Line integrators who equip electronics factories need a modular surface-mount placement line that changes its own tape feeders. Their customers build small and medium batches. Each change of product now stops the line while people swap feeders by hand, and a wrong slot spoils a batch. The integrator sets the line between a printer and an oven that differ from site to site, so it must join standard board conveyors and need only three-phase 200 V and air at 0.4 MPa.

It runs three shifts indoors. People walk past the front while it works, and open it for cleaning and jams.

Sixty lines a year are planned. The maker builds production machinery. Between its own shops and regular suppliers it has castings, forgings, machining, gear cutting, heat treatment, fabrication, plastics, composites, printing and electronics assembly.

| Need | Target or limit |
|---|---|
| Placement rate, whole line | 20,000 chips an hour |
| Placement accuracy | ±0.05 mm |
| Heaviest component | 0.1 kg |
| Boards | 60 × 60 mm to 510 mm long × 460 mm wide; two at once up to 280 mm wide |
| Transport height (SMEMA) | 950 mm |
| Board edge used for handling | 5 mm at most |
| Tape and reels (EIA-481) | 8, 24 and 44 mm; 330 mm reels |
| Places for 8 mm tape feeders | 90 in use, 70 more in store |
| Feeder with its reel | up to 5 kg |
| Stored feeder brought to any free feeding place | 25 s, without an operator |
| Floor area, with all that moves in operation | 3,900 × 2,900 mm |
| Height, covers open | 2,000 mm |
| Mass | 5,500 kg |
| Reach to moving parts | ISO 13857 |

**Design reasoning**

**How many modules, and where the spare feeders stand**

An 8 mm feeder with its 330 mm reel takes 24 mm of width. Behind an 800 mm module front I can place 26 of them within a head's reach. Three modules give 78 and four give 104, so the line has four.

The spare feeders could stand in a rack at the line's end, but 84 of them at 24 mm add 2.0 m, and the floor allows 3.9 m in all. I put them under the working banks instead, 515 mm lower, 21 to a module. They only wait there, so their wall has plain grooves. The upper wall has upright slots that hold two 4 mm pins on each feeder.

For the bases I consider mineral casting, which damps well. But it wants walls of some 60 mm. The lower bank's bay is 554 mm wide and ends 34 mm under the base's top, so its roof would be too thin. I weld the bases from S235 plate, mostly 10 and 20 mm thick, and house the electrics behind the bay.

**A head that makes each trip count**

20,000 chips an hour from four heads leaves 0.72 s a chip. From tape to the front lane is about 0.5 m. At 2.5 m/s and 15 m/s² that takes 0.37 s each way. A head with one nozzle then needs about 1.1 s a chip, which gives some 13,000 an hour. Eight nozzles on a turning drum share the trip. With 0.15 s a pick, 0.2 s a placement, two trips and a look by the camera, a round takes about 3.8 s, or 30,000 an hour for the line. That leaves room for real programs.

The nozzles stand on a 24 mm radius. One small linear servo presses down whichever spindle is in front, and a spring lifts it again, also when power fails. A spindle weighs about 30 g, so with a 0.1 kg part the spring holds 1.3 N, or 1.9 N with the dead servo's rod on top of it, and gives 2.6 N at the top. Heavy parts rise more slowly. At 80 kPa a 10 mm pad holds 6.3 N.

Play in the gears could use up the accuracy. They have 0.12 mm of play at the teeth. On the 68-tooth index wheel that lets a nozzle wander 0.11 mm, which is the whole tolerance. I therefore split every pinion and let a C-spring turn its halves apart, so the mesh has no play at rest.

**The gantry**

The Y slide is milled from aluminium plate with a truss of ribs, and weighs 16 kg. The coil adds 4 kg, the magnet track 2 kg, rails, blocks and stops about 5 kg, and the X slide with the head about 7 kg. That makes 34 kg.

A ball screw is the usual drive. But a 32 mm screw over the 1,280 mm between the cross beams may turn at no more than about 2,600 rev/min, lest it whip, which is 1.4 m/s at 32 mm lead, and spinning it up takes as much force as another 30 kg on the slide. I take a linear shaft motor in the middle of the slide. At 15 m/s² it gives 510 N of its 1,000 N peak. Two such trips in a 3.8 s round come to about 210 N on average heating, against 260 N rated. The short moves between placements heat it too, so the controller holds them to 6 m/s², or 204 N. Even if all seven in a round take their full 0.2 s, the average is then about 250 N. That is too near 260 N for an estimated mass. But at 20,000 an hour a round may last 5.8 s, which makes it about 200 N. The X axis needs 105 N, and its flat motor gives 300 N at peak.

With the head at one end, 312 mm off the motor's line, the slide tries to yaw with about 33 N m. Two size 20 rails 700 mm apart, each with two blocks 162 mm apart, take that easily, at some 100 N on blocks rated above 10 kN. Their seats are milled in one set-up after the frame is welded, because welding would pull them out of line.

**Boards that cross from module to module**

Each module has two lanes with flat belts. The last idler of one module and the first of the next are 28 mm apart. A 60 mm board reaches the next belt before its middle, at 30 mm, has left the first.

The outer rail of each lane is fixed and the inner one moves on a self-locking screw. Two lanes can open to 315 mm each, or one to 610 mm with the other shut. Electric cylinders lift the board from below. Plate, pins, ram and board weigh about 10 kg, or 98 N, against 200 N rated. A board wider than about 320 mm lies over both lift plates, so both must rise together.

The belt drive gives 0.4 N m on a 20 mm radius, or 20 N. A 2 kg board drags with about 6 N.

Spent tape hangs down behind the bank and is cut by a blade set 0.9° askew. Over 1 mm of tape it bites on only 64 mm of the bank at a time. The air cylinder gives 1,257 mm² × 0.4 MPa = 500 N. The force that the cut takes has to be measured.

**Bringing a feeder**

A free-roaming cart would have to find its pose at each slot to within the 1.2 mm that the slot's flared mouth forgives. A tower on rails has that once and for all. It hangs on a hardened C45 bar screwed to an aluminium beam, between the two feeder levels, and leans on a lower rail.

The tower weighs about 110 kg, with its centre some 0.35 m before the bar. That is 380 N m, and over the 0.43 m between the rails it makes 0.9 kN. Two rollers behind the bar carry this, plus the 400 N with which a sprung urethane wheel presses on the bar's face. The wheel passes about 280 N. Starting at 1 m/s² takes 110 N.

The lifted unit weighs about 11 kg. With a 5 kg feeder it needs 157 N, and the lift gives 240 N. Sliding the feeder takes about 15 N of the 100 N push, plus its sprung lock's force, still to be measured. On its way out, a stored feeder's rim passes 9 mm under the head of the drive wheel's bolt, which is tight but constant.

The tower has no trailing cable. It draws power from an inductive track through two pickups, so that one is always over the track. The gantry's cables run in trailing loops.

**Hands at the front**

Between the tinted pane and the upper bank's top comb there would be a 56 mm opening, with the head some 300 mm behind it. A folded baffle on that comb closes this to 1 mm along the pane.

The hoods carry the screens. They weigh about 8 kg and pull with some 17 N m at most. A pair of hinges with 6 N m of spring and 4 N m of friction each would hold 20 N m. That spare is too small over people's heads, as 8 N m of the 20 is friction, which wears. The hinges therefore have 8 N m of spring each, which carry 16 N m and leave friction 1 N m. A shut hood also pulls with about 16 N m, so it must be tried that it stays down as the hinges wear.

**Making and assembling it**

Each line has 97 feeders, so 5,820 a year. Their cases are die-cast in A380 in three widths, with a 2.5 mm wall, 0.6° draft and everything open to one side. Bores and threads follow afterwards. The arches are ABS mouldings of 3 mm wall and 0.55° draft. Most covers are laser-cut, and many of them folded. Guides, motors, drives, cameras and nozzles are bought.

Each base gets its electrics and lower bank first, and the upper rail goes on once the bases stand in line. Then the milled frame is bolted on, and the cutter, conveyors, upper bank, gantry, head and covers follow. The tower runs on from one end before the end stops are fitted. For service the head comes off two dowels with one lever, and the waste box is drawn out in front.

**Check against the brief**

- Rate: to be tested; about 30,000 an hour by estimate.
- Accuracy: to be tested.
- 0.1 kg component: to be tested; the pad's 6.3 N is enough on paper for 1 N of weight, but full starts on both axes at once need a friction of 0.4. The 10 mm pad must be fitted by hand, as the nozzle stocker's slots are 6 mm wide.
- Boards: met for width and length. The lanes open to 610 mm, or 315 mm each, and the head travels 624 mm along the board. The 60 mm board's crossing between modules is to be tested, as it has only 2 mm to spare and may tip if its weight lies off its middle. The magnetic support pins must be moved by hand before a rail passes their place.
- Transport height: met, 950 mm. For a 60 mm board the neighbour's end roller must have its axis within 16 mm of the end module.
- Board edge: missed. The clamp bar's play brings its face to 5.15 mm, and about 2 mm under the board the heads of the belt ledge's screws reach in to 5.65 mm. Ledges, stud collars and belt grooves that end at 3.8 mm instead of 4 bring the bar to 4.95 mm. The ledge's screws must come from behind, their heads sunk in the side plates.
- Tape and reels: missed in part. Each width has its feeder, but the 8 mm one takes only flat tape up to 1 mm thick, with no room for embossed pockets. These need a second case with a bed 4 mm lower, and so another die, which has to be worked out. Thicker flat tape needs more room under the guide. Thin tape could then rise off the sprocket's teeth, which are 1.3 mm high, so a sprung guide has to be worked out too. The 24 and 44 mm feeders have room for pockets only 4 mm deep, though their tapes may have deeper ones. These need a lower bed and a slimmer sprocket hub, which also have to be worked out. The 24 mm feeder leaves 28.5 mm for a reel that may be 30.4 mm wide. The 12.9 mm reel shafts are also too thick for a reel whose bore is at its lower limit of 12.8 mm. The 24 mm feeder's shaft must grow by 2 mm, with a thinner head to clear the next feeder, and all shafts and their bosses must shrink to 12.7 mm.
- Feeder places: met, 104 in use and 84 in store.
- 5 kg feeder: met, 157 N against 240 N.
- Feeder change: to be tested; about 19 s with both journeys over the full line.
- Wrong slot: not shown. How the line proves which reel each feeder holds has to be worked out.
- Floor: met, 3,468 × 2,585 mm. At each end the tower swings 134 mm past the modules, so the neighbour's front must stay clear.
- Height: met, about 1,815 mm with a hood open.
- Mass: estimated at 4,400 kg; to be weighed.
- ISO 13857: missed. Empty upper slots, and strips of about 30 to 50 mm beside the outer feeders, still let an arm in. Blank feeders would leave a slot open each time the tower changes a feeder. Shutters that a feeder pushes aside, and fillers for the strips, have to be worked out before production. The 662 × 107 mm board openings at the line's ends also need the integrator's tunnels.
- People in front: not shown. The tower's two laser scanners must stop it in time, and the hood switches the gantry. Both stopping distances have to be worked out.
- Supply: met, each module takes three-phase 200 V and air at 0.4 MPa.
- Three shifts: not shown. Each spindle spring makes some 30,000 strokes a day at 20,000 chips an hour, so its fatigue life has to be worked out.

One more doubt remains. At full speed the gantry brings 106 J to two rubber bumpers 20 mm thick. Stopped in 10 mm, it would press with 10.6 kN on average, so longer dampers have to be worked out, and that stop must be tried.

**Open slots, and tape and reels that don't fit**

The model that follows lacks the shutters, the side fillers, the tunnels, the longer dampers, the narrower ledges with their screws from behind, the sprung guide, the case for embossed 8 mm tape, the beds and hubs for deeper pockets, and the new reel shafts with their bosses. The shutters and fillers hold up its release, and so do the ledges. The feeder dies must wait for the new guide seat, beds and bosses.

design.py (build123d, millimetres) builds the pieces and their assembly, and ends with product, the parts list, where each made piece names the folder of its shop programs. Its other words: bodies: what moves as one, the first standing still; joins: how the copies of a body hold; joints: a tree, each at 0 in the pose drawn; loops: pins that close a linkage; couples: gears, screws, belts and cables; followers: pushed along until they touch; springs: their two ends; cables: drawn only; order: each copy with the way it comes from, and how far; show: about six seconds of the product at work; yearly: how many are made in a year; spec: the ratings, loads, sizes and flows of such a product; drives: what moves each axis; tools: tool points with their payload. Part 1 of 7:

FILE: design.py
"""SMD placement line: four modules on their bases, eight feeder banks, and a feeder loader on two front rails."""

import math
from collections import defaultdict
from contextlib import contextmanager
from functools import cache
from typing import NamedTuple

from build123d import *


X, Y, Z = Vector(1, 0, 0), Vector(0, 1, 0), Vector(0, 0, 1)
CUT = Mode.SUBTRACT
THREAD_PITCH = {3: 0.5, 4: 0.7, 5: 0.8, 6: 1, 8: 1.25, 10: 1.5, 12: 1.75, 20: 2.5}
CLEARANCE = {3: 3.4, 3.5: 4.2, 4: 4.5, 5: 5.5, 6: 6.6, 8: 9, 10: 11}
COUNTERBORE = {3: 6.5, 4: 8.5, 5: 10.5, 6: 11, 8: 15}
COARSE_M4 = 4.8  # ISO 273 coarse, for screws that lie far apart
CAP, BUTTON, TAPPING = "Cap screw M", "Button screw M", "Tapping screw "
FLAT = 0.5  # the depth of the flat on a motor's shaft
SET_SCREWS = {  # on each driven hub: thread, length, the shaft's diameter, height on the hub
    "Motor pinion": (3, 3, 5, -3), "Turn pulley": (3, 3, 5, 9), "Lift pulley": (6, 12, 14, 7.5), "Push pulley": (4, 5, 8, 4.5), "Travel pulley": (4, 5, 14, 4.5),
    "Wheel pulley": (5, 8, 40, 6.5)}


class Fix(NamedTuple):
    """A set of screws: they bear at points, are driven along way, clamp grip millimetres, and may lie sunk in counterbores."""

    kind: str
    d: float
    length: float
    way: Vector
    grip: float
    points: list
    sunk: float = 0

    def at(self, *places):
        """The same screws on a part that stands at each of these places."""
        way = (places[0] * Pos(self.way)).position - places[0].position
        return self._replace(way=way, points=[tuple((place * Pos(point)).position) for place in places for point in self.points])

    def mirrored(self, about=None):
        """The same screws on the other side of a module, or of the plane x = about."""
        twice = PITCH if about is None else 2 * about
        return self._replace(way=Vector(-self.way.X, self.way.Y, self.way.Z), points=[(twice - x, y, z) for x, y, z in self.points])


def grid(xs, ys, zs):
    return [(x, y, z) for x in xs for y in ys for z in zs]


def steps(first, pitch, count):
    return [first + pitch * k for k in range(count)]


def both(x):
    return (x, PITCH - x)


# ---------------------------------------------------------------- Line
# X follows the boards, y = 0 is the front of the pillars. Pieces of a module are drawn from its left front corner on the floor.
MODULES = 4
PITCH = 800
MID, LINE = PITCH / 2, MODULES * PITCH
SEAM = 1  # half the gap between two modules
SHEET, TIGHT = 1.5, 0.8  # of the covers, and the inner radius of their crisp edges
PRESS, LEAD_IN = 0.02, 0.3  # interference of press fits, and the chamfer that starts them
KNURL = 0.08  # how much a knurled shank is over its hole
BEARING_FIT, BOND = 0.01, 0.04  # bearing seats are bored so much under size (N7); the gap for retaining compound
TRANSPORT = 950  # SMEMA board transport height

# ---------------------------------------------------------------- Base
BASE_Y, BASE_Z = (130, 1725), (117, 520)
WALL, SLAB = 10, 20
BASE_X = both(SEAM + WALL)
FLOOR_TOP, BASE_ROOF = BASE_Z[0] + SLAB, BASE_Z[1] - SLAB
BAY_X, BAY_BACK, BAY_TOP, SHIM = both(123), 510, 486, 2  # a shim at each side of the lower bank takes up what the welded bay is out
MOUNTS = [(x, y) for x in both(52) for y in (385, 1585)]
FLOOR_PLATE, PLATE_SHIFT = (128, 320, 16), 13  # neighbouring plates are shifted apart
HATCHES = {"Service cover": (528, 706, 184, 370), "Post cover": (278, 372, 199, 301), "Side cover": (821, 1043, 202, 373), "Cable cover": (1456, 1620, 192, 328)}
HATCH_LAP, DARK_HATCHES = 16, ("Service cover", "Post cover")  # these are dark at the left end only
HATCH_WAY = (1535, 290)  # where cables pass from base to base
HATCH_SCREWS = {"Service cover": grid([0], (-1, 1), (-1, 1)), "Post cover": grid([0], (-1, 1), [0])}  # toward which edges; the others have one in two corners
HATCH_FIX = {name: Fix(BUTTON, 4, 8, X, SHEET, [(SEAM - SHEET, (y0 + y1) / 2 + u * ((y1 - y0) / 2 - 7), (z0 + z1) / 2 + v * ((z1 - z0) / 2 - 7))
                                                for _, u, v in HATCH_SCREWS.get(name, [(0, -1, -1), (0, 1, 1)])]) for name, (y0, y1, z0, z1) in HATCHES.items()}
SPARE_HOLES = Fix(BUTTON, 6, 10, X, 0, [  # for options and for the links between bases
    *grid([SEAM], (435, 1705), (154, 204, 309, 414)), *grid([SEAM], (914, 1029, 1470, 1588), [142]), *grid([SEAM], (272, 396, 468, 1640), [154]), *grid([SEAM], (414, 435), [178]),
    *grid([SEAM], [803], (355, 397)), *grid([SEAM], (258, 319), [334]), *grid([SEAM], [178], (326, 400)), *grid([SEAM], [500], (219, 235))])
PAD, PAD_Z = 5, (366, 466)  # plates on the left post
BACK_FIX = Fix(BUTTON, 4, 8, -Y, SHEET, grid(both(100), [BASE_Y[1] + SHEET], (BASE_Z[0] + SLAB / 2, BASE_Z[1] - SLAB / 2)))
BACK_PORTS = {"Mains inlet": (110, 210), "Main switch": (110, 420), "Air unit": (690, 330)}
FAN_AT = (MID, 330)
FAN_FIX = Fix(BUTTON, 4, 8, -Y, SHEET, [(FAN_AT[0] + s * 52.5, BASE_Y[1] + SHEET, FAN_AT[1] + s * 52.5) for s in (-1, 1)])
EARTH_TAG = 1
EARTH_FIX = Fix(BUTTON, 5, 8, -Z, EARTH_TAG, [(0, 0, EARTH_TAG)])
BACK_EARTH = Pos(200, BASE_Y[1], 210) * Rot(X=90)
UNIT_EAR = 3  # thickness of the mounting ears of bought units
ELECTRICS = {  # length, width, height and place on the base floor
    "Controller": ((220, 180, 90), (200, 980)), "Y drive": ((70, 170, 160), (400, 980)), "X drive": ((50, 170, 160), (490, 980)),
    "Axis driver": ((110, 170, 130), (630, 980)), "Power supply": ((240, 115, 41), (190, 1240)), "Breaker": ((54, 90, 75), (345, 1240)), "Fuse block": ((100, 90, 70), (590, 1240)),
    "Earth bar": ((24, 70, 20), (110, 1480)), "Contactor": ((45, 90, 85), (400, 1240)), "Motor contactor": ((45, 90, 85), (680, 1240)),
    "Safety relay": ((23, 110, 100), (490, 1240)), "Vacuum pump": ((130, 240, 170), (600, 1480))}
CHUTE_X, CHUTE_Y, CHUTE = (66, 215), (BAY_BACK + WALL, 610), 3  # its edge at the top and at the floor
CHUTE_HIGH = BASE_ROOF - FLOOR_TOP - 3
CHUTE_SLOPE = Pos(CHUTE_X[1], 0, FLOOR_TOP + 3) * Rot(Y=-math.degrees(math.atan2(CHUTE_X[1] - CHUTE_X[0], CHUTE_HIGH)))
WASTE_BOX, WASTE_BOX_AT = (400, 600, 75), (MID, 600)  # it stands on the floor, and is drawn out in front by its strap
BOX_Y = (WASTE_BOX_AT[1] - WASTE_BOX[1] / 2, WASTE_BOX_AT[1] + WASTE_BOX[1] / 2)
STRAP, STRAP_GRIP, STRAP_FRONT, STRAP_Z, BOX_PULL = 2, (100, 158), 30, (44, 74), 1750
STRAP_FIX = Fix(BUTTON, 5, 12, Y, STRAP + 3, grid(both(MID - 170), [BOX_Y[0] - STRAP], [STRAP_Z[0] + 12]))
IO_BOARD, IO_BOARDS, SPACER = (120, 80), {"IO board": (260, 1500), "Key board": (410, 1500)}, 10  # the second serves the keypad
BOARD = 1.6
IO_SOCKET_Y, IO_OUTPUTS, IO_BUS, IO_INPUTS = 33, -44, -3, 28  # the first pin of each socket; the others follow at 2 mm
IO_FIX = Fix(CAP, 3, 16, -Z, BOARD + SPACER, grid((-55, 55), (-35, 35), [BOARD]))


def ear_fix(size):
    return Fix(CAP, 4, 10, -Z, UNIT_EAR, grid([0], (-size[1] / 2 - 7, size[1] / 2 + 7), [UNIT_EAR]))


# ---------------------------------------------------------------- Loader rails
RAIL_FACE, RAIL_LIP, RAIL_BACK = 15, 12, 128  # a hardened bar, so thick, is screwed before an extruded beam
RAIL_Z, RAIL_FLOOR, RAIL_RIB = (484, 519), 492, (66, 78)
BAR_SEAT, BAR_SEAT_TOP = RAIL_FACE + RAIL_LIP, 506  # the pinch rollers run above the seat
RAIL_JOINT, RAIL_SLANT, RAIL_OVERHANG = 367, 35, 6
RAIL_HOLES, RAIL_PIN_HOLES = (15, 193, 345, 402, 586, 790), (28, 59, 755)  # in its face
RAIL_BAR_FIX = Fix(CAP, 5, 14, Y, 6.5, grid(RAIL_HOLES, [BAR_SEAT - 6.5], [500]), sunk=RAIL_LIP - 6.5)
RAIL_SECTION = [(BAR_SEAT, RAIL_Z[0]), (RAIL_BACK, RAIL_Z[0]), (RAIL_BACK, RAIL_FLOOR), (RAIL_RIB[1], RAIL_FLOOR), (RAIL_RIB[1], RAIL_Z[1]), (RAIL_RIB[0], RAIL_Z[1]),
                (RAIL_RIB[0], RAIL_FLOOR), (BAR_SEAT + 8, RAIL_FLOOR), (BAR_SEAT + 8, BAR_SEAT_TOP), (BAR_SEAT, BAR_SEAT_TOP)]
LEFT_RAIL, MAIN_RAIL, RIGHT_RAIL = (-RAIL_OVERHANG, RAIL_JOINT - 0.3), (RAIL_JOINT + 0.3, RAIL_JOINT + PITCH - 0.3), (RAIL_JOINT + 0.3, PITCH + RAIL_OVERHANG)
BRACKET_X, BRACKET = 80, (60, 50, 15)  # a flat arm under the beam: wide, long, thick
PAD_WINDOW = (BRACKET_X - 23, BRACKET_X + 23, 401, 449)
RAIL_FIX = Fix(CAP, 8, 20, -Z, RAIL_FLOOR - RAIL_Z[0], grid([x + s * 15 for x in both(BRACKET_X) for s in (-1, 1)], [100], [RAIL_FLOOR]))
TRACK_Z = (RAIL_Z[1], 545)
TRACK_FIX = Fix(CAP, 4, 25, -Z, 17, grid(both(200), [72], [TRACK_Z[0] + 17]), sunk=9)
STOP_X, STOP_Y, STOP_HIGH = (1, 15), (35.5, 65.5), 14  # the pinch rollers pass over it
STOP_FIX = Fix(CAP, 5, 14, -Z, 7, grid([sum(STOP_X) / 2], (STOP_Y[0] + 7, STOP_Y[1] - 7), [RAIL_FLOOR + 7]), sunk=STOP_HIGH - 7)
LOWER_RAIL_Y, LOWER_RAIL_Z = (-10, 30), (80, 92)
RAIL_FOOT_X, RAIL_FOOT, RAIL_FOOT_SHIFT = (4, 120), 6, 676
RAIL_FOOTS = (Pos(), Pos(X=RAIL_FOOT_SHIFT))
RAIL_FOOT_FIX = Fix(CAP, 8, 16, Y, RAIL_FOOT, grid((24, 100), [BASE_Y[0] - RAIL_FOOT], [140]))
LOWER_RAIL_FIX = Fix(CAP, 6, 16, -Z, RAIL_FOOT, grid((22, 98), [6], [LOWER_RAIL_Z[1] + RAIL_FOOT]))
SMALL_FOOT_AT = (34, 90)
FOOT_GUARD_AT, FOOT_GUARD = (80, 44), (60, 60, 2)  # foot guard and beam cover are of one square tube
BEAM_COVER_Z, BEAM_Y = (162, 235), 4
BEAM_Z, BEAM_FACE = sum(BEAM_COVER_Z) / 2, FOOT_GUARD_AT[0] + FOOT_GUARD[0] / 2
BEAM_LEAD_X, BEAM_LEAD_Z = 62, 146  # where the sensor's lead enters the base

# ---------------------------------------------------------------- Module frame
FRAME_X, FRAME_BACK, FRAME_TOP = both(SEAM + SLAB), 1700, 1484
POST, POST_Z = (40, 60, 4), (606, 1155)
PILLAR, PILLAR_SHEET, PILLAR_RETURN = 45, 2, (46, 17)  # the cover of each post, and how far its outer and its inner side reach back
POST_X, PILLAR_IN = SEAM + PILLAR / 2, SEAM + PILLAR
POST_IN = POST_X + POST[0] / 2
POST_STRIP, POST_STRIP_Y, POST_STRIP_Z = 4, (18, 40), (818, 1022)
RIM, RIM_WIDE = 2, 4  # what is milled off shelf and table once the frame is welded, and the edge that stays under the seam
FRAME_SLOPE = [(178, FRAME_TOP), (POST[1], 1352)]
SHELF_Y, SHELF_TOP = (75, 730), 601
TABLE_FRONT, TABLE_TOP = 538, 805
FRAME_EARTH = Pos(180, 1470, TABLE_TOP - SLAB) * Rot(Y=180)
FOOT_FIX = Fix(CAP, 10, 35, -Z, SLAB, grid([41], (250, 800, 1640), [BASE_Z[1] + SLAB]))
CROSS, CROSS_TOP, CROSS_Y = (60, 150, 5), 1537, (300, 1640)
CABLE_WAY, RISER_Y = (580, 1510), 1630
Y_BEAM, Y_SEAT, Y_SHOULDER = (60, 40), 1444, 3
APRON_X, APRON_Z, APRON_SEAM = (86, 540), (558, 600), 428
APRON_FIX = Fix(BUTTON, 4, 10, Y, 2 * SHEET, grid((440, 522), [SHELF_Y[0] - 2 * SHEET], [SHELF_TOP - SLAB / 2]))

# ---------------------------------------------------------------- Feeders and banks
FEEDER_FACE, FEEDER_Z, LEVELS = 40, 623, 515  # LEVELS: from the upper bank down to the lower
FEEDER_BACK, FEEDER_TOP, FEEDER_WALL = 442, 360, 2.5
FEEDER_STEP, TAPE_BED, KEEL, DRAFT = (13, 283), 335, 3.5, 0.6
RIB_R, PEG, PEG_R = 5, 7, 2.5  # inside the corners of the rim; the film's pegs
KEEL_X, TOP_KEEL_END = 1 + FEEDER_WALL / 2, 340
FEEDER_PINS, PIN, PIN_OUT = (70, 240), 4, 8  # heights of the two locating pins, their diameter, and how far they stand out
REEL_AT, REEL_D, REEL_BORE = (184, 180), 330, 13  # EIA-481 reel
SPROCKET_TEETH, TAPE_PITCH = 40, 4  # EIA-481 tape
SPROCKET_R = SPROCKET_TEETH * TAPE_PITCH / math.tau
TAPE_EDGE, HOLE_ROW, FAR_ROW = 5.75, 7.5, 40.4  # EIA-481: holes 1.75 from the edge; tape of 44 mm has a second row
SPROCKET_AT, SPROCKET_X, SPROCKET_BORE, AXLE, HUB = (411, 309.5), HOLE_ROW - 0.5, 16, 8, 34
PICK_WINDOW, GUIDE_Y, GUIDE_SHEET, TAPE_GAP = (373, 391), (356, 417), 0.5, 1  # the film is peeled round the window's front edge
TAPE_WAY, TAPE_CHANNEL = [(435, 285), (435, 266, 30), (364, 220, 30), (364, 42.5, 40), (FEEDER_BACK, 42.5)], 9  # spent tape passes before the board
FILM_PEGS, FILM_AT, SPIGOT, FILM_BOSS = [(23.5, 349.5), (13, 15), (330, 15)], (424, 24.5), 15, 6  # the film runs round the reel, over these pegs, to the nip of two rollers
FILM_MOTOR_X, FILM_SHAFT, FILM_ROLLER, FILM_ROLLER_X, FILM = (1.5, 13.5), 3, 20, (6.5, 17.5), 0.06  # the driven roller is a cup over its gear motor
PINCH_ROLLER, PINCH_ROLLER_X = 8, (FILM_ROLLER_X[0], 14.5)
PINCH_AT = (FILM_AT[0], FILM_AT[1] - (FILM_ROLLER + PINCH_ROLLER) / 2 - FILM)
FILM_WIRE, WIRE_X, WIRE_BEND, WIRE_SPAN, WIRE_RISE, WIRE_PRELOAD = 1.5, 18, 3, 40, 6, 0.3  # the pinch roller's spring: a staple that rises so many degrees, and is bent over a ridge
WIRE_LEGS = (WIRE_X - FEEDER_WALL - 3, 10)  # the axle, and the leg that stands in the case
WIRE_PLACE = Pos(0, *PINCH_AT) * Rot(X=WIRE_RISE)
WIRE_ROOT, WIRE_RIDGE = (tuple((WIRE_PLACE * Pos(Y=-back)).position)[1:] for back in (WIRE_SPAN, WIRE_SPAN / 2))
EXIT_Z = (12, 49)  # where film and spent tape leave the feeder
BOSS_X, AXLE_BOSS = 7, 6.5  # the tops of the bosses for the board and for the feed motor
FEEDER_BOARD, FEEDER_BOARD_AT = (64, 96), (407, 146)
FEEDER_BOARD_FIX = Fix(BUTTON, 3, 6, -Z, BOARD, [(-26, -42, BOARD), (26, 42, BOARD)])
REEL_BOSS = 12  # the top of the boss that takes the reel shaft
GRIP_Z, GRIP_OUT, GRIP_LIP, GRIP_TAIL, GRIP_RECESS = (226, 280), 8, 2.5, 214, (254, 262, 3)  # the recess: from, to, deep
GRIP_PARTING = [(0, GRIP_TAIL - 1), (0, GRIP_Z[1] - 12.5), (GRIP_LIP - GRIP_OUT, GRIP_Z[1] - 12, 1), (GRIP_LIP - GRIP_OUT, GRIP_Z[1] - 1.5), (GRIP_LIP / 2 - GRIP_OUT, GRIP_Z[1])]
GRIP_SECTION = [*GRIP_PARTING, (-GRIP_OUT, GRIP_Z[1] - 1.5), (-GRIP_OUT, GRIP_Z[0] + 8), (-2.5, GRIP_Z[0] - 4), (-2.5, GRIP_TAIL - 1)]
GRIP_DRAW, GRIP_DRAFT = Rot(X=90), 2  # it leaves its die toward the front
GRIP_PAD = 6.5  # the grip is screwed on from inside the case
GRIP_FIX = Fix(BUTTON, 3, 10, -Y, GRIP_PAD - 0.05, [(12, GRIP_PAD - 0.05, 246)])
FRONT_WIDE, DOUBLE_LANES = {"narrow": 20, "double": 21, "medium": 32, "wide": 56}, (7.5, 15.5)
HEAD_PANEL_Z = 303  # the top of the gap for a feeder's latch
SPROCKET_FIX = Fix(BUTTON, 3, 5, -Z, 1, [(12, 0, 1)])
PLUNGER_AT = (11.25, 25)


class Lane(NamedTuple):
    """What follows from a tape's width: how far its pockets lie from its holes (EIA-481), the feeder's reel, the depth of its case, and the room under the tape for embossed pockets."""

    name: str
    tape: float
    aside: float
    reel: float
    deep: float
    pocket: float

    @property
    def bed(self):
        """How far the ribs reach that bear and lead the tape."""
        return TAPE_EDGE + self.tape + 2.25

    @property
    def guide_fix(self):
        return Fix(BUTTON, 3, 6, -X, GUIDE_SHEET, [(self.bed + GUIDE_SHEET, 366, TAPE_BED - self.pocket - 5)])


NARROW, MEDIUM, WIDE = Lane("Narrow", 8, 3.5, 14, 22, 0), Lane("Medium", 24, 11.5, 28, 34, 4), Lane("Wide", 44, 20.2, 50, 56, 4)
FEEDER_KINDS = {"narrow": (24, NARROW), "double": (30, NARROW), "medium": (36, MEDIUM), "wide": (60, WIDE)}  # the first is the pitch
SLOT_PITCH, SLOT, FLOOR_SLOT, SLOT_DEPTH = 6, 3, 4, 4
FLARE = (1.2, 6)  # at both ends of a comb each side of a slot opens so much, over that length
PIN_X = KEEL_X + SLOT_PITCH
COMB, COMB_Y, TOP_COMB_Y, FLOOR_FRONT = (20, 12), FEEDER_FACE + 14, FEEDER_FACE + 42, FEEDER_FACE + 30
BANK_PLATE, BANK_FRONT, CHEEK, BANK_WALL = 10, FEEDER_FACE + 1, 8, 12
EAR_FRONT, EAR_Z = 12, (385, 462)  # the lower cheeks reach forward under the rail
BANK_BACK = FEEDER_FACE + FEEDER_BACK
PLUG_Z = FEEDER_BOARD_AT[1]


class Bank(NamedTuple):
    """A feeder bank: its inner left edge, its first slot, the number of slots that nozzle and loader reach, the height at which feeders stand, and its screws."""

    left: float
    first: float
    count: int
    z: float

    @property
    def floor(self):
        return self.z - COMB[1]

    @property
    def slots(self):
        return steps(self.first + KEEL_X, SLOT_PITCH, self.count)

    @property
    def comb_fix(self):
        return Fix(CAP, 4, 20, -Z, COMB[1], grid(both(self.left + 7), [-5], [0]))

    @property
    def front_comb(self):
        return Pos(0, COMB_Y, self.z)

    @property
    def top_comb(self):
        return Pos(0, TOP_COMB_Y, self.z + FEEDER_TOP + 0.5) * Rot(X=180)

    def cheek_fix(self, *spots):
        return Fix(CAP, 4, 12, X, 3.5, [(self.left - 3.5, y, z) for y, z in spots], sunk=4.5)

    @property
    def plate_fix(self):
        return self.cheek_fix((100, self.floor - 5), (420, self.floor - 5))

    @property
    def wall_fix(self):
        return self.cheek_fix((BANK_BACK + 6, self.z + 105), (BANK_BACK + 6, self.z + 205))

    @property
    def top_fix(self):
        return self.cheek_fix((TOP_COMB_Y - 5, self.z + FEEDER_TOP + 6.5))

    @property
    def socket_fix(self):
        return Fix(CAP, 3, 6, Y, 3, grid(both(self.left + 8), [BANK_BACK + 6], [self.z + PLUG_Z]), sunk=6)


UPPER, LOWER = Bank(48, 79, 104, FEEDER_Z), Bank(BAY_X[0] + SHIM + CHEEK, 148, 81, FEEDER_Z - LEVELS)
BANK_FIX = Fix(CAP, 6, 25, -Z, 15, grid(both(66), (110, 400), [SHELF_TOP + 15]), sunk=FEEDER_Z - SHELF_TOP - 15)
BAY_FIX = Fix(BUTTON, 6, 20, -X, CHEEK + SHIM, grid([LOWER.left], (180, 400), [340]))
SET_UPS = [  # for each module the upper and the lower bank from the left: kind and number, None for empty half slots
    ([("double", 8), ("narrow", 3)], [(None, 1), ("double", 4), ("narrow", 5)]),
    ([("wide", 1), (None, 34), ("narrow", 14)], [(None, 32), ("narrow", 12)]),
    ([("medium", 18)], [("medium", 14)]),
    ([("wide", 7)], [(None, 2), ("medium", 5), (None, 3), ("wide", 5)])]

# ---------------------------------------------------------------- Tape cutter
ANVIL_Y, ANVIL, CUTTER_X = (495, 522), 10, both(52)
ANVIL_FIX = Fix(CAP, 5, 20, -Z, ANVIL, grid((*both(90), MID), [ANVIL_Y[0] + 7], [SHELF_TOP + ANVIL]))
SHEAR_GAP = 0.05
BLADE_Y, BLADE_Z, BLADE, BLADE_BEVEL, CUT_STROKE = (564, 611), SHELF_TOP + ANVIL + SHEAR_GAP, 4, 30, 50
BLADE_AT = Pos(MID, BLADE_Y[0]) * Rot(Z=0.9) * Pos(-MID, -BLADE_Y[0])  # set askew, it shears one tape after the other
BLADE_FIX = Fix(CAP, 5, 12, Z, BLADE, grid((*both(80), *both(240), MID), [BLADE_Y[1] - 12], [BLADE_Z]))
CARRIER_Y, CARRIER = (592, 612), 25
CYLINDER_Y = (CARRIER_Y[1] + 10, CARRIER_Y[1] + 106)
CARRIER_FIX = Fix(CAP, 5, 25, Y, 16, grid(both(381), [CARRIER_Y[1] - 16], [628]), sunk=4)
BLADE_GUIDE_X, BLADE_GUIDE_Y, BLADE_GUIDE = (36, 60), (524, 624), 20
BLADE_GUIDE_FIX = Fix(CAP, 5, 30, -Z, BLADE_GUIDE, grid([43], (BLADE_GUIDE_Y[0] + 16, BLADE_GUIDE_Y[1] - 16), [SHELF_TOP + BLADE_GUIDE]))
EXIT_MARGIN, WALL_BACK, TAPE_DROP = 20, BANK_BACK + BANK_WALL, 535  # the tape hangs down at this depth
TAPE_HOOD_FIX, TAPE_SLIDE_FIX = (Fix(BUTTON, 4, 10, -Y, SHEET, grid(both(59), [WALL_BACK + SHEET], [FEEDER_Z + z])) for z in (66, 21))
CYLINDER_FIX = Fix(CAP, 6, 45, -Z, 36, grid(both(378), [sum(CYLINDER_Y) / 2], [SHELF_TOP + 36]))

# ---------------------------------------------------------------- Profile rail guides
class Guide(NamedTuple):
    """A profile rail guide along its own y, its rail standing on z = 0."""

    rail: tuple
    block: tuple
    holes: tuple
    d: int

    def rail_fix(self, spots):
        return Fix(CAP, self.d, 4 * self.d, -Z, self.rail[1] - self.d - 1.5, grid([0], spots, [self.rail[1] - self.d - 1.5]), sunk=self.d + 1.5)

    def block_fix(self, length, grip, sunk=0, corners=((-1, -1), (1, -1), (1, 1), (-1, 1))):
        return Fix(CAP, self.d, length, -Z, grip, [(u * self.holes[0] / 2, v * self.holes[1] / 2, self.block[2] + grip) for u, v in corners], sunk)


GUIDE_20, GUIDE_15 = Guide((20, 17.5), (44, 77, 30), (32, 36), 5), Guide((15, 12.5), (34, 57, 24), (26, 26), 4)
DIAGONAL, FRONT_PAIR = ((-1, -1), (1, 1)), ((-1, -1), (1, -1))
RAILS = {  # guide, length, screw places; the long rails have a screw every 60 mm, of which only these are drawn
    "Y rail": (GUIDE_20, 1260, (-600, -360, -180, 0, 180, 360, 600)), "X rail": (GUIDE_15, 750, (-360, -120, 120, 360)),
    "Lift rail": (GUIDE_15, 810, (-375, -195, 45, 285)), "Push rail": (GUIDE_15, 630, (-240, 0, 300)), "Wheel rail": (GUIDE_15, 80, (-34, 34))}
RAIL_SCREWS = {name: guide.rail_fix(spots) for name, (guide, _, spots) in RAILS.items()}
HANGING = Rot(Y=180)

# ---------------------------------------------------------------- Gantry
# Gantry and head are drawn about the head's axis, at their true heights.
HEAD_AT = (200, 560)
X_TRAVEL, Y_TRAVEL = both(88), (430, 1430)
Y_SLIDE_X, Y_SLIDE_Y = both(24), (-50, 190)
Y_SLIDE_TOP = Y_SEAT - GUIDE_20.block[2]
Y_SLIDE_BOTTOM, Y_SLIDE_FLOOR, RIB = Y_SLIDE_TOP - 60, 16, 8
GANTRY_MID = sum(Y_SLIDE_Y) / 2
Y_RAILS = [Pos(x, 1000, Y_SEAT) * HANGING for x in both(50)]
Y_BLOCKS = [[Pos(x, GANTRY_MID + s * 81, Y_SEAT) * HANGING for s in (-1, 1)] for x in both(50)]
Y_BLOCK_FIX = GUIDE_20.block_fix(35, 28, sunk=32).at(*Y_BLOCKS[0], *Y_BLOCKS[1])
COIL, X_COIL, INSULATOR, ROD_D = 80, 108, 3, 42.7
COIL_Z = Y_SLIDE_TOP + INSULATOR + COIL / 2
COIL_FIX = Fix(CAP, 6, 40, Z, 31, grid(both(MID - 30), (GANTRY_MID - 100, GANTRY_MID + 100), [Y_SLIDE_TOP - 28]), sunk=32)
FINS, FIN = (-34.5, -20.5, -7.5, 7.5, 20.5, 34.5), ((5, -1.5), (30, -1.5), (30, 1.5), (5, 1.5))
COOLER_SECTION = [(MID + COIL / 2 + x, COIL_Z + z) for x, z in [(0, -36), *[(x, fin + z) for fin in FINS for x, z in FIN][1:-1], (0, 36)]]
COOLER_FIX = Fix(CAP, 4, 12, -X, 5, grid([MID + COIL / 2 + 5], (GANTRY_MID - 80, GANTRY_MID + 80), [COIL_Z]))
CHAIN_FIX = Fix(CAP, 4, 10, X, 3, grid([MID - COIL / 2 - 3], (GANTRY_MID - 20, GANTRY_MID + 20), [COIL_Z + 15]))
Y_BUMPER, Y_BUMPER_X = (90, 20, 25), both(138)
HOLDER, HOLDER_Z, HOLDER_SLIT, ROD_PLAY = (76, 15), (COIL_Z - 40, COIL_Z + 28), 2, 2
HOLDER_Y = (CROSS_Y[0] + CROSS[0], CROSS_Y[0] + CROSS[0] + HOLDER[1])
HOLDER_FIX = Fix(CAP, 5, 16, -Y, 9.5, grid(both(MID - 22), [HOLDER_Y[0] + 9.5], [COIL_Z - 31]), sunk=5.5)
PINCH_FIX = Fix(CAP, 6, 40, -Z, HOLDER_Z[1] - COIL_Z + HOLDER_SLIT / 2, [(MID + 30, sum(HOLDER_Y) / 2, HOLDER_Z[1])])
X_SLIDE_TOP = Y_SLIDE_BOTTOM - GUIDE_15.block[2]
X_SLIDE_HALF, X_SLIDE_Y, X_PLATE = 58, (-6, 160), 12
X_SLIDE_UNDER = X_SLIDE_TOP - X_PLATE
X_LUG, X_BUMPER, X_STOP_Y = 6, 24, (163, Y_SLIDE_Y[1])  # at each end of its travel a lug of the X slide meets a bumper on a steel stop
X_STOP_X = (Y_SLIDE_X[0], X_TRAVEL[0] - X_LUG - X_BUMPER)
X_STOP_FIX = Fix(CAP, 6, 50, Z, Y_SLIDE_BOTTOM - X_SLIDE_UNDER, grid((X_STOP_X[0] + 7, X_STOP_X[1] - 7), [X_STOP_Y[1] - 7.5], [X_SLIDE_UNDER]))
X_ALONG = Rot(Z=90) * HANGING
X_RAIL_Y = (GANTRY_MID - 45, GANTRY_MID + 45)
X_RAILS = [Pos(MID, y, Y_SLIDE_BOTTOM) * X_ALONG for y in X_RAIL_Y]
X_BLOCKS = [[Pos(s * 29.5, y, Y_SLIDE_BOTTOM) * X_ALONG for s in (-1, 1)] for y in X_RAIL_Y]
X_BLOCK_FIX = GUIDE_15.block_fix(16, X_PLATE).at(*X_BLOCKS[0], *X_BLOCKS[1])
MAGNETS = 8
MAGNET_FIX = Fix(CAP, 4, 12, Z, 3.5, grid((60, 290, 510, 740), [GANTRY_MID], [Y_SLIDE_BOTTOM - 3.5]), sunk=4.5)
X_COIL_FIX = Fix(CAP, 4, 20, Z, X_PLATE, [(-30, GANTRY_MID - 17, X_SLIDE_UNDER), (30, GANTRY_MID + 17, X_SLIDE_UNDER)])
X_LEAD_AT, X_LEAD_SLOT = (29.5, GANTRY_MID - 24), (26, 12)  # the coil's lead rises at 45 degrees through the X slide
READER_FIX = Fix(CAP, 3, 20, -Z, 14, grid([0], (-12, 12), [14]), sunk=15)
Y_READER, X_READER = Pos(75, GANTRY_MID, Y_SLIDE_TOP), Pos(32, 152, X_SLIDE_TOP) * Rot(Z=90)
SEAT_Y, SEAT_BOTTOM = (62, 76), 1070
SEAT_FIX = Fix(CAP, 5, 16, -Z, 6, grid((-45, 45), [sum(SEAT_Y) / 2], [X_SLIDE_UNDER + 6]), sunk=6)
X_RIB = 10
RIB_TOP_FIX = Fix(CAP, 5, 16, -Z, 6, [(0, 148, X_SLIDE_UNDER + 6)], sunk=6)
RIB_SEAT_FIX = Fix(CAP, 5, 16, Y, 8, grid([0], [SEAT_Y[1] - 8], (1130, 1230)), sunk=6)
MARK_CAMERA_FIX = Fix(CAP, 4, 16, Y, 8, grid([30], [SEAT_Y[1] - 8], (1082, 1122)), sunk=6)

# ---------------------------------------------------------------- Head
NOZZLES, NOZZLE_R, NOZZLE_TIP, NOZZLE_DISC, STROKE = 8, 24, 985, 11, 35
GEAR_MODULE, PINION, SUN, WHEEL, GEAR_FACE, BACKLASH = 0.8, 17, 43, 68, 6, 0.06
# Every pinion is split: a C-spring turns its loose half against its fast one, so that each bears on a flank and the mesh has no play
LOOSE_FACE, SCISSOR_R, SCISSOR_WIRE, SCISSOR_LEGS = 2.5, 4.2, 0.9, 20
SCISSOR = math.degrees(0.9 * BACKLASH / (GEAR_MODULE * PINION / 2))  # how far each half is turned
HEAD_HALF, HEAD_BACK_Y, HEAD_BACK_Z = 42, (54, SEAT_Y[0]), (SEAT_BOTTOM, 1292)
DRUM_D, DRUM_Z, LID = 66, (1010, 1062), 8
SPINDLE_D, SPINDLE_Z, SPINDLE_GEAR, COLLAR, COLLAR_TOP = 5, (1002, 1132), 1125, 11.5, 1134
SPINDLE_BORE, SPINDLE_PLAY, CHAMBER_D, GUIDE_BUSH = 2.5, 0.02, 7, 8  # a bush shuts each chamber below, and one in the lid above
PORT_Z = DRUM_Z[1] - 4  # the spindle's cross hole; it stays in its chamber over the whole stroke
THRUST = 1  # the washer through which each spring draws its nozzle holder against the drum
SHAFT_D, SHAFT_FOOT, SHAFT_Z, SHAFT_KEY = 17, 20, (1030, 1203), (5, 12, 3)  # key DIN 6885: wide, long, and the depth of its keyway in the shaft
KEYWAY_TOP = SHAFT_D / 2 + 2.3
VALVE_Z, VALVE_TURN = 1025, 18  # each valve lies so many degrees beside its spindle
VALVE_BORE, VALVE_FLOOR, VALVE_BUSH, SPOOL_END, SPOOL_PORT, SPOOL_PLAY = 4, 14, (5, 3, 4), 23.7, 26.6, 0.02  # places from the head's axis; the bush: outside, inside, long
SPOOL_HOLES = (1.5, 10, 1.2)  # along the spool, so deep, and across it
RISER, RISER_MOUTH, RISER_SUNK = 3, 10, 2  # the passage from each valve, and the counterbore that opens it to the chamber
NOZZLE_ANGLES = steps(-90, 360 / NOZZLES, NOZZLES)  # the first is the working place
VALVE_ANGLES = [angle + VALVE_TURN for angle in NOZZLE_ANGLES]
RELEASE_AT, RELEASE_STROKE, RELEASE_TOP, ARM_SHEET = Rot(Z=VALVE_ANGLES[0]), 3, VALVE_Z + 7, 3
PLUNGER_TIP, STEM_FACE, STEM_STROKE = 37, 35.7, 2  # from the head's axis: the plunger presses the stem in by 1.7
POCKET_CAMERA_AT = (-7, -56)
POCKET_CAMERA_FIX = Fix(BUTTON, 3, 8, -Z, ARM_SHEET, [(POCKET_CAMERA_AT[0] + s * 5, POCKET_CAMERA_AT[1] + s * 5, RELEASE_TOP + ARM_SHEET) for s in (-1, 1)])
RELEASE_FIX = Fix(BUTTON, 3, 6, -Z, ARM_SHEET, grid((50, 64), [0], [RELEASE_TOP + ARM_SHEET]))
NOZZLE_SPOTS = [(NOZZLE_R * math.cos(math.radians(a)), NOZZLE_R * math.sin(math.radians(a))) for a in NOZZLE_ANGLES]
LID_FIX = Fix(CAP, 3, 12, -Z, LID - 1.5, [(s * 13, s * 6, DRUM_Z[1] + LID - 1.5) for s in (-1, 1)], sunk=1.5)
LID_DOWEL = (-6, 13, DRUM_Z[1])
SUN_Z, SUN_NECK, TURN_PULLEYS = (1086, 1134), 30, (11, 45)
TURN_WHEEL_Z, INDEX_WHEEL_Z, HEAD_SHELF_Z, HEAD_SHELF_FRONT = 1142, 1152, (1162, 1194), -34
SHAFT_THREAD = SHAFT_Z[1] - HEAD_SHELF_Z[1] + 1.5  # M17x1; it ends under the upper bearing
SUN_TOP = TURN_WHEEL_Z + GEAR_FACE
SUN_BEARING, SHELF_BEARING, RING_SEAT = (26, 5), (30, 7), 19.5  # 6803 and 6903: outside and width; what bears on their inner rings
MOTOR_ANGLES, MOTOR_SEAT = (56, 124), 1167  # index motor, turn motor
MOTOR_R = (GEAR_MODULE * (PINION + WHEEL) / 2, 34.6)  # the second suits a belt of 168 mm
HEAD_MOTORS = [Pos(r * math.cos(math.radians(a)), r * math.sin(math.radians(a)), MOTOR_SEAT) for r, a in zip(MOTOR_R, MOTOR_ANGLES)]
HEAD_MOTOR_FIX = Fix(CAP, 3, 10, Z, MOTOR_SEAT - HEAD_SHELF_Z[0], [(s * 9.5, 9.5, HEAD_SHELF_Z[0] - MOTOR_SEAT) for s in (-1, 1)])
HEAD_SHELF_FIX = Fix(CAP, 4, 12, -Y, 3.5, grid((-25, 25), [HEAD_BACK_Y[0] + 3.5], [1178]), sunk=4.5)
RELEASE_ARM_FIX = Fix(CAP, 3, 8, Y, ARM_SHEET, grid((23, 33), [HEAD_SHELF_FRONT - ARM_SHEET], [1169]))
Z_MOTOR_Y = HEAD_SHELF_FRONT - 10
Z_MOTOR_FIX = Fix(CAP, 3, 25, Y, 17, grid((-11, 11), [HEAD_SHELF_FRONT - 17], [1178]), sunk=3)
FINGER_Z = (COLLAR_TOP + 0.5, 1140.5)
FINGER_FIX = Fix(CAP, 3, 12, Z, 6, [(0, Z_MOTOR_Y, FINGER_Z[0])])
HEAD_COVER_Z, HEAD_COVER_FRONT = (1145, 1255), -64
HEAD_COVER_FIX = Fix(BUTTON, 3, 6, X, 1, grid([-HEAD_HALF - 1], (-26, -12), [1178]))
HANDLE_FIX = Fix(BUTTON, 4, 8, -Y, 1, grid([0], [HEAD_COVER_FRONT + 1], (1160, 1240)))
HEAD_BOARD, HEAD_BOARD_Z, HEAD_SPACER = (72, 46), 1226, 3
HEAD_BUS, HEAD_VALVE = (30, -14), (-31, 5)  # its sockets
HEAD_BOARD_FIX = Fix(BUTTON, 3, 10, -Z, BOARD + HEAD_SPACER, [(-31, -18, BOARD), (31, 18, BOARD)])
HEAD_BOARD_AT = Pos(0, HEAD_BACK_Y[0] - HEAD_SPACER, HEAD_BOARD_Z) * Rot(X=90)
SOLENOID_FIX = Fix(CAP, 3, 20, -Z, 14, grid([-29], (-25, -7), [HEAD_SHELF_Z[1] + 14]))
SIDE_CAMERA_FIX = Fix(CAP, 3, 8, -Y, 3.5, grid((-8, 8), [HEAD_BACK_Y[0] + 3.5], [1082]), sunk=4.5)
HEAD_PINS, HEAD_LOCK_Z = [(-32, 1100), (32, 1100)], 1274

# ---------------------------------------------------------------- Conveyors
LANE_EDGE, CONVEYOR_MID, LANE_WIDTH, LANE_RANGE = 760, 1085, 280, (20, 610)
LANES = (Pos(), Pos(PITCH, 2 * CONVEYOR_MID) * Rot(Z=180))
SIDE, SIDE_TOP = 10, TRANSPORT + 5
MOVING_EDGE = LANE_EDGE + LANE_WIDTH
IDLER_D, IDLER_X, PULLEY_D, PULLEY_AT, FLAT_BELT = 16, both(14), 40, (62, 880), (3, 1)
IDLER_Z = TRANSPORT - FLAT_BELT[1] - IDLER_D / 2
HEX, WIDTH_SCREW_AT, LEAD = 8, (728, 848), 2
WIDTH_RAILS = [Pos(x, CONVEYOR_MID, TABLE_TOP) for x in both(120)]
WIDTH_BLOCKS = [Pos(x, MOVING_EDGE + SIDE - GUIDE_15.block[1] / 2, TABLE_TOP) for x in both(120)]
FOOT_TOP = TABLE_TOP + GUIDE_15.block[2] + 16
WIDTH_BLOCK_FIX = GUIDE_15.block_fix(16, 11, sunk=5, corners=FRONT_PAIR)
SIDE_FOOT_FIX = Fix(CAP, 4, 12, -Y, 5, grid((-6, 6), [GUIDE_15.block[1] / 2 - 5], [GUIDE_15.block[2] + 8]), sunk=5)
FIXED_SIDE_FIX = Fix(CAP, 5, 30, Z, SLAB, grid(both(190), [LANE_EDGE - SIDE / 2], [TABLE_TOP - SLAB]))
NEMA_FIX = Fix(CAP, 3, 10, -Z, 6, [(s * 15.5, s * 15.5, 6) for s in (-1, 1)], sunk=4)  # NEMA 17
BELT_MOTOR_AT, WIDTH_MOTOR_AT = (Pos(x, LANE_EDGE - SIDE, z) * Rot(X=-90) for x, z in (PULLEY_AT, WIDTH_SCREW_AT))
NUT_AT = Pos(WIDTH_SCREW_AT[0], MOVING_EDGE, WIDTH_SCREW_AT[1]) * Rot(X=90)
NUT_FIX = Fix(CAP, 3, 10, -Z, 3.5, grid((-8.5, 8.5), [0], [3.5]))
STRIP_FIX = Fix(BUTTON, 3, 8, -Z, SHEET, grid((*both(110), MID), [-SIDE / 2], [SIDE_TOP + SHEET]))
LEDGE, LEDGE_TOP, LANE_FLARE = (4, 6), TRANSPORT - FLAT_BELT[1], (2, 10)
LEDGE_FIX = Fix(BUTTON, 3, 10, -Y, LEDGE[0], grid((*both(70), *both(290)), [LEDGE[0]], [LEDGE_TOP - LEDGE[1] / 2]))
STRIPS = (Pos(Y=LANE_EDGE), Pos(PITCH, MOVING_EDGE) * Rot(Z=180))
BOARD_SENSORS, SENSOR_EYE = [Pos(x, LANE_EDGE, 934) for x in both(110)], 10.5  # the eye looks up past belt, ledge and strip
BOARD_SENSOR_FIX = Fix(CAP, 3, 10, -Y, 4, [(0, 4, 0)], sunk=10)
LIFT_AT, LIFT_STROKE, LIFT_PLATE = (MID, 923), 35, (470, 322, 6)
LIFT_PLATE_Z = TABLE_TOP + 11
LIFT_FIX = Fix(CAP, 6, 20, Z, 10, grid((-70, 70), [0], [TABLE_TOP - SLAB - 10]))
LIFT_PLATE_FIX = Fix(CAP, 5, 12, -Z, LIFT_PLATE[2], grid((-35, 35), [0], [LIFT_PLATE_Z + LIFT_PLATE[2]]))
SUPPORT_PINS, SUPPORT = [(x, y) for x in (-120, 120) for y in (-70, 50)], 98  # pins and clamp bars are equally tall, so that the board lies flat
CLAMP_BAR_X, CLAMP_BAR, CLAMP_STROKE = both(170), 1, SIDE_TOP - LEDGE_TOP
BAR_STUDS, BAR_PLAY, KEYHOLE = grid(both(250), [0], [932]), 0.05, 12
PART_CAMERA_AT = (MID, 610)
PART_CAMERA_FIX = Fix(CAP, 6, 30, Z, SLAB, grid((-35, 35), [0], [-SLAB]))
STOCKER_AT, STOCKER_Z, STOCKER_TOP = (250, 620), 950, 965
NESTS, NEST_SHIFT = [(x, y) for x in steps(-30, 20, 4) for y in steps(-26, 26, 3)], 9
STAND_FIX = Fix(CAP, 5, 12, -Z, 3, grid((-30, 30), [-68], [TABLE_TOP + 3]))
STOCKER_FIX = Fix(BUTTON, 3, 20, -Z, STOCKER_TOP + 1 - STOCKER_Z, grid((-47, 47), (-25, 35), [STOCKER_TOP + 1]))

# ---------------------------------------------------------------- Module covers
ARCH_WIDE, ARCH_TOP, ARCH_END, SKIN = 90, 1549, CROSS_Y[0], 3
CREASE = (-25, 1305)
ARCH_LINE = [CREASE, (55, 1440, 400), (155, ARCH_TOP, 160), (ARCH_END - 0.5, ARCH_TOP)]
NOSE_FACE, NOSE_BOTTOM, LUG, LUG_DEEP = -20, POST_Z[1] + 0.5, 2.2, 16
ARCH_SKIN = [(-2, NOSE_BOTTOM), (NOSE_FACE, NOSE_BOTTOM + 22, 10), (NOSE_FACE, CREASE[1] - 14, 10), (*CREASE, 8), *ARCH_LINE[1:]]
ARCH_PARTING = [ARCH_SKIN[0], (POST[1] - 0.5, NOSE_BOTTOM), *((y - 0.5, z + 0.5) for y, z in FRAME_SLOPE[::-1]), (ARCH_END - 0.5, FRAME_TOP + 0.5), ARCH_SKIN[-1]]
MOULD_DRAFT = 0.55
KEYPAD, KEYPAD_AT = (50, 88), (755, 1236)
STOP_UP = 70  # the stop button, along the arch's slope
ROOF_Z = CROSS_TOP + 2 * SHEET
HOOD_X, HOOD, HOOD_LIP = both(92), 2, -6
HOOD_LINE = [(HOOD_LIP, 1300), (HOOD_LIP, 1352, 6), (60, 1445, 400), (160, ROOF_Z, 150), (290, ROOF_Z)]
HINGE_X, HINGE_Y, HINGE_R, HOOD_OPEN = both(124), 295, 9, 70
HINGE_FIX = Fix(CAP, 5, 12, -Z, 4 + 2 * SHEET, grid((-14, 14), [CROSS_Y[0] + CROSS[0] / 2], [ROOF_Z + 4]))
HOOD_BAR = 6
HOOD_TRIM = (250, 24, 22, 2)  # long, wide, the slant of its end, thick
LEAF_FIX = Fix(CAP, 4, 12, -Z, 4 + HOOD, grid((-14, 14), [268], [ROOF_Z + 4]))
ROOF_FIX = Fix(CAP, 5, 12, -Z, 2 * SHEET, grid((-14, 14), [CROSS_Y[1] + CROSS[0] / 2], [ROOF_Z]))
HINGES = [Pos(X=x) for x in HINGE_X]
BAR_X = (125, 690)
HOOD_HANDLE_FIX = Fix(BUTTON, 4, 10, -Y, HOOD, grid((200, 615), [HOOD_LIP + HOOD], [1311]))
SCREEN, SCREEN_AT = (310, 228, 24), Pos(535, 28, 1483) * Rot(X=77)  # the place of its back
SCREEN_FIX = Fix(CAP, 4, 10, Z, SKIN, grid((-37.5, 37.5), (-37.5, 37.5), [-SKIN]))  # VESA 75
WEDGE_X = (395, 675)
HOOD_SWITCH_X, HOOD_SWITCH_Y, HOOD_SWITCH_Z = (640, 700), (14, 34), (1300, 1326)  # behind the hood's lip, which it lets rise by 20 mm at most
HOOD_SWITCH_FIX = Fix(CAP, 4, 25, Y, 20, grid((HOOD_SWITCH_X[0] + 7, HOOD_SWITCH_X[1] - 12), [HOOD_SWITCH_Y[0]], [sum(HOOD_SWITCH_Z) / 2]))
SWITCH_ARM_FIX = Fix(BUTTON, 4, 10, X, 3, grid([FRAME_X[1] - 3], (82, 102), [sum(HOOD_SWITCH_Z) / 2]))
BEACON_AT = (570, 1150)
GUARD_Y, GUARD, GUARD_Z = 18, 5, (1023, 1296)
GUARD_FIX = Fix(BUTTON, 4, 12, Y, GUARD, grid([POST_IN + 12], [GUARD_Y], (1040, 1130)))
GUARD_BLOCK_FIX = Fix(CAP, 4, 20, -X, 15, grid([POST_IN + 15], [GUARD_Y + GUARD + 10], (1060, 1110)), sunk=5)
COMB_TOP = (UPPER.top_comb * Pos(Z=-COMB[1])).position.Z
BAFFLE_X, BAFFLE_UNDER = both(UPPER.left + 0.5), GUARD_Z[0] + 3  # it shuts the gap under the guard to ISO 13857
BAFFLE_Y = (GUARD_Y + GUARD + 1, POST[1] + 1, TOP_COMB_Y + COMB[0] / 2)  # its front edge, its face, its rear edge
BAFFLE_FIX = Fix(BUTTON, 4, 10, -Z, SHEET, grid(both(74), [78], [COMB_TOP + SHEET]))
BAFFLE_PINS = grid(both(63), [85], [COMB_TOP])
PILLAR_FIX = Fix(CAP, 4, 8, Y, PILLAR_SHEET, [(POST_IN - 8, -PILLAR_SHEET, 812)])
REAR_BULGE = 1745
REAR_FIX = Fix(BUTTON, 4, 8, -Y, SHEET, grid([SEAM + SLAB / 2], [FRAME_BACK + SHEET], (600, 1130, 1350)))

# ---------------------------------------------------------------- End covers
END_X, OVERLAY, PANE = SEAM - SHEET, 6, 4
END_BACK, END_TOP = 1750, 1391
OPENING_Y, OPENING_Z = (753, 1415), (915, 1022)
PANE_Y, PANE_Z, PANE_STEP = (410, 1217), (974, 1238), 606
PANEL_FIX = Fix(BUTTON, 4, 8, X, SHEET, [(END_X, y, z) for y, z in ((1089, 864), (626, 863), (1681, 988), (1464, 989), (1681, 780), (765, 570), (168, 571))])
OVERLAY_FIX = Fix(BUTTON, 4, 16, X, SHEET + OVERLAY, [(END_X - OVERLAY, y, z) for y, z in ((135, 1377), (1680, 1377), (128, 897), (1680, 1040))])
TOP_STRIP_FIX = Fix(BUTTON, 4, 8, X, SHEET, [(END_X, y, z) for y, z in ((206, 1462), (151, 1410), (915, 1462), (915, 1410), (1660, 1462), (1660, 1410))])
BAND_Y, BAND_Z, BAND_OUT, BAND_RAMP, BAND_WALL = (85, 1730), (1240, 1364), 30, 105, 2.4
POCKET_AT, POCKET_WIDE, POCKET = ((690, PANE_Z[1] - 2), (610, 1360)), (170, 270), (162, 36)  # at the left and at the right end: the middle of its top, and its width; high, deep
DUCT_Y, DUCT_Z, DUCT_OUT = (226, 1603), (443, 474, 531), -10  # its flange, a joggle of 45 degrees, and its upper face
DUCT_FIX = Fix(BUTTON, 4, 8, X, SHEET, grid([END_X], (236, 385, 740, 1106, 1450), [458]))
DUCT_GAPS = ((246, 333, 467), (420, 467, 494), (1364, 1412, 494), (1501, 1590, 467))  # cut up from its lower edge: from, to, top
LINK_BOX_FIX = Fix(CAP, 4, 12, X, SHEET + UNIT_EAR, grid([END_X - UNIT_EAR], [1640], (545, 675)))
LINK_HOLE = (1590, 630)

# ---------------------------------------------------------------- Loader
# Its pieces are drawn from its middle plane, at their true depth and height.
LOADER_X, LOADER_TRAVEL = 471, (83, LINE - 83)
LOADER_HALF, LOADER_BACK, LOADER_SEAM, LOADER_FRONT = 142, -57, -631, -725
LOADER_Z, SKIRT_TOP, FRONT_BOTTOM, DECK = (76, 1154), 210, 280, 6
LOADER_FLOOR, LOADER_ROOF = LOADER_Z[0] + DECK, LOADER_Z[1] - DECK
LOADER_IN = LOADER_HALF - SHEET
UPRIGHT, UPRIGHT_Y = (25, 40, 4), (LOADER_BACK - 20, -630)
UPRIGHT_IN = LOADER_IN - UPRIGHT[0]
UPRIGHT_X = LOADER_IN - UPRIGHT[0] / 2
FRONT_LINE = [(-LOADER_HALF, LOADER_SEAM - 1), (-LOADER_HALF, -660, 20), (-124, LOADER_FRONT, 30), (124, LOADER_FRONT, 30), (LOADER_HALF, -660, 20), (LOADER_HALF, LOADER_SEAM - 1)]
SIDE_WINDOW, SLIT, FRONT_WINDOW = (-592, -480, 256, 1099), (-336, -312, 947, 1098), (-28, 28, 415, 1105)
STUD_D, STUD_Y = 3, (-314, -546)
WINDOW_STUDS, SLIT_STUDS = [(y, z) for y in (-474, -598) for z in (250, 539, 824, 1106)], [(-324, 1106), (-324, 939), (-343, 1023)]
FRONT_STUDS, HINGE_NOTCH = grid((-71, 71), [LOADER_FRONT], (410, 640, 875, 1108)), (22, 50)
LOADER_PANEL_FIX = Fix(BUTTON, 4, 8, X, SHEET, grid([-LOADER_HALF], (UPRIGHT_Y[0] + 6, UPRIGHT_Y[1] + 9), (680, 1120)) + [(-LOADER_HALF, UPRIGHT_Y[1] + 9, 330)])
EDGE_GUARD_FIX = Fix(BUTTON, 4, 10, X, SHEET + 3, grid([-LOADER_HALF - 3], [UPRIGHT_Y[0] + 6], (250, 545)))
SKIRT_FIX = Fix(BUTTON, 4, 8, X, SHEET, grid([-LOADER_HALF], (UPRIGHT_Y[0] + 6, UPRIGHT_Y[1] + 9), [150]))
LOADER_FRONT_FIX = Fix(BUTTON, 4, 8, X, SHEET, grid([-LOADER_HALF], [UPRIGHT_Y[1] - 10], (655, 1090)))
TOE_HALF = 63
TOE_FIX = Fix(BUTTON, 4, 8, -Z, SHEET, grid((-25, 25), [LOADER_FRONT + 16], [LOADER_FLOOR + SHEET]))
POD, POD_Z, POD_GAP, POD_WALL = (116, 117), (LOADER_FLOOR, 236, 296), (172, 214), 4
POD_SIGHT = 15  # on its outer flank the gap runs through to the back, so deep
PODS = [Pos(s * 187.5, -770.5, 0) * Rot(Z=s * 45) for s in (-1, 1)]  # the middle of the outer face
POD_FIX = Fix(TAPPING, 3.5, 16, Z, DECK, grid((-50, 50), [POD[1] - 9], [LOADER_Z[0]]))
SCANNER_FIX = Fix(CAP, 5, 16, Z, DECK, grid((-30, 30), [55], [LOADER_Z[0]]))
CAP_BACK, CAP_TOP, CAP_WALL, CAP_DRAFT = -85, 1288, 2.5, 3
CAP_LINE = [(CAP_BACK + 20, CAP_TOP), (-340, CAP_TOP, 600), (-560, 1250, 400), (LOADER_FRONT - 10, 1182)]
CAP_FIX_Y, CAP_FIX_Z = (-130, -600), LOADER_Z[1] + 9
CAP_BUTTONS = {"Stop button": [(-86, 92)], "Black button": [(-18, 116)], "Push button": [(24, 116), (66, 116)]}  # across, and down the cap's front slope
BUTTON_GUARDS = {"Black button": ("High guard", 20), "Push button": ("Low guard", 11)}  # and their heights
LOADER_BEACON_Y, CAP_LENS_AT = -160, (-143, 52)
VENT_D, VENT_PITCH, VENT_ROWS = 4, (9, 8), 7
LOADER_DRIVE, LOADER_DRIVES = (40, 120, 150), [Pos(-85, y, LOADER_FLOOR) for y in (-200, -360, -520)]
LOADER_BOARD_AT = (0, -420)
LOADER_UNITS = {"Loader controller": ((56, 110, 50), (10, -250)), "Loader safety": ((45, 110, 50), (100, -420))}  # on the roof, under the cap

# Travel carriage
CARRIAGE_HALF, CARRIAGE_BACK, CARRIAGE_Z = 192, 58, (572, 598)
KNEE, KNEE_BACK, KNEE_TOP = 20, -8, 680  # a knee on each rear upright stands on the carriage
CARRIAGE_FIX = Fix(CAP, 10, 45, Z, CARRIAGE_Z[1] - CARRIAGE_Z[0], grid([-UPRIGHT_X], (-47, -28), [CARRIAGE_Z[0]]))
END_PLATE, END_PLATE_Y = (60, 6), (LOADER_BACK, LOADER_BACK + 48)
CARRIAGE_COVER_X = (-CARRIAGE_HALF, -LOADER_HALF - 4)
CARRIAGE_COVER_FIX = Fix(BUTTON, 4, 8, Y, SHEET, grid((CARRIAGE_COVER_X[0] + 11, CARRIAGE_COVER_X[1] - 11), [LOADER_BACK - SHEET], [sum(CARRIAGE_Z) / 2]))
END_PLATE_FIX = Fix(BUTTON, 4, 12, X, END_PLATE[1], grid([-CARRIAGE_HALF - END_PLATE[1]], (END_PLATE_Y[0] + 12, END_PLATE_Y[1] - 12), [CARRIAGE_Z[1] - 8]))
ROLLER_D, ROLLER_X, PINCH_X, ROLLER_BLOCK_Z, LOWER_ROLLER_X = 30, 65, 81, 520.5, 75  # the pinch rollers stand as far apart as the rail's ends allow
PINCH_Y = BAR_SEAT + ROLLER_D / 2
ROLLER_BLOCK_X, ROLLER_BLOCK_Y, STOP_LUG_X = (19, 98), (PINCH_Y - 14, PINCH_Y + 14), 29
ROLLER_BLOCKS = (Pos(), Pos(Y=2 * PINCH_Y) * Rot(Z=180))
ROLLER_BLOCK_FIX = Fix(CAP, 6, 30, -Z, 19, grid((ROLLER_BLOCK_X[0] + 18, ROLLER_BLOCK_X[1] - 9), [PINCH_Y], [CARRIAGE_Z[0] + 19]), sunk=7)
TYRE_D, TYRE_Z, HUB_D, HUB_NECK, HUB_TOP, TYRE_SQUEEZE = 70, (487, 515), 62, 40, 536, 0.3
WHEEL_Y = RAIL_FACE - TYRE_D / 2 + TYRE_SQUEEZE
DRIVE_PLATE_Z = (540, CARRIAGE_Z[0] - GUIDE_15.block[2])
TRAVEL_MOTOR_AT, TRAVEL_PULLEYS, TRAVEL_BELT_Z = (-83, -90), (27.5, 62.5), (523, 532)  # HTD 5M, 18 and 40 teeth
FLANGE_60, FLANGE_40 = 24.75, 16.25  # half the hole spacing of servo flanges with pitch circles of 70 and 46
TRAVEL_MOTOR_FIX = Fix(CAP, 5, 16, Z, 8, [(TRAVEL_MOTOR_AT[0] + s * FLANGE_60, TRAVEL_MOTOR_AT[1] - s * FLANGE_60, DRIVE_PLATE_Z[0]) for s in (-1, 1)])
WHEEL_GUIDE = Pos(-50, -17, CARRIAGE_Z[0]) * HANGING
WHEEL_BLOCK_FIX = GUIDE_15.block_fix(8, 3.5, sunk=4.5).at(WHEEL_GUIDE)
SPRING_X, SPRING_Y, SPRING_D, SPRING_Z = 30, (-44, 0), 16, 560
SPRING_SEATS = [Pos(SPRING_X, SPRING_Y[0], SPRING_Z) * Rot(Y=180), Pos(SPRING_X, SPRING_Y[1], SPRING_Z) * Rot(Z=180)]
SEAT_SCREWS = Fix(CAP, 4, 25, -Z, 17.5, grid((-13.5, 13.5), [-6], [5.5]), sunk=4.5)
KEEPER_X = (76, 108)
KEEPERS = (Pos(), Pos(X=-sum(KEEPER_X)))
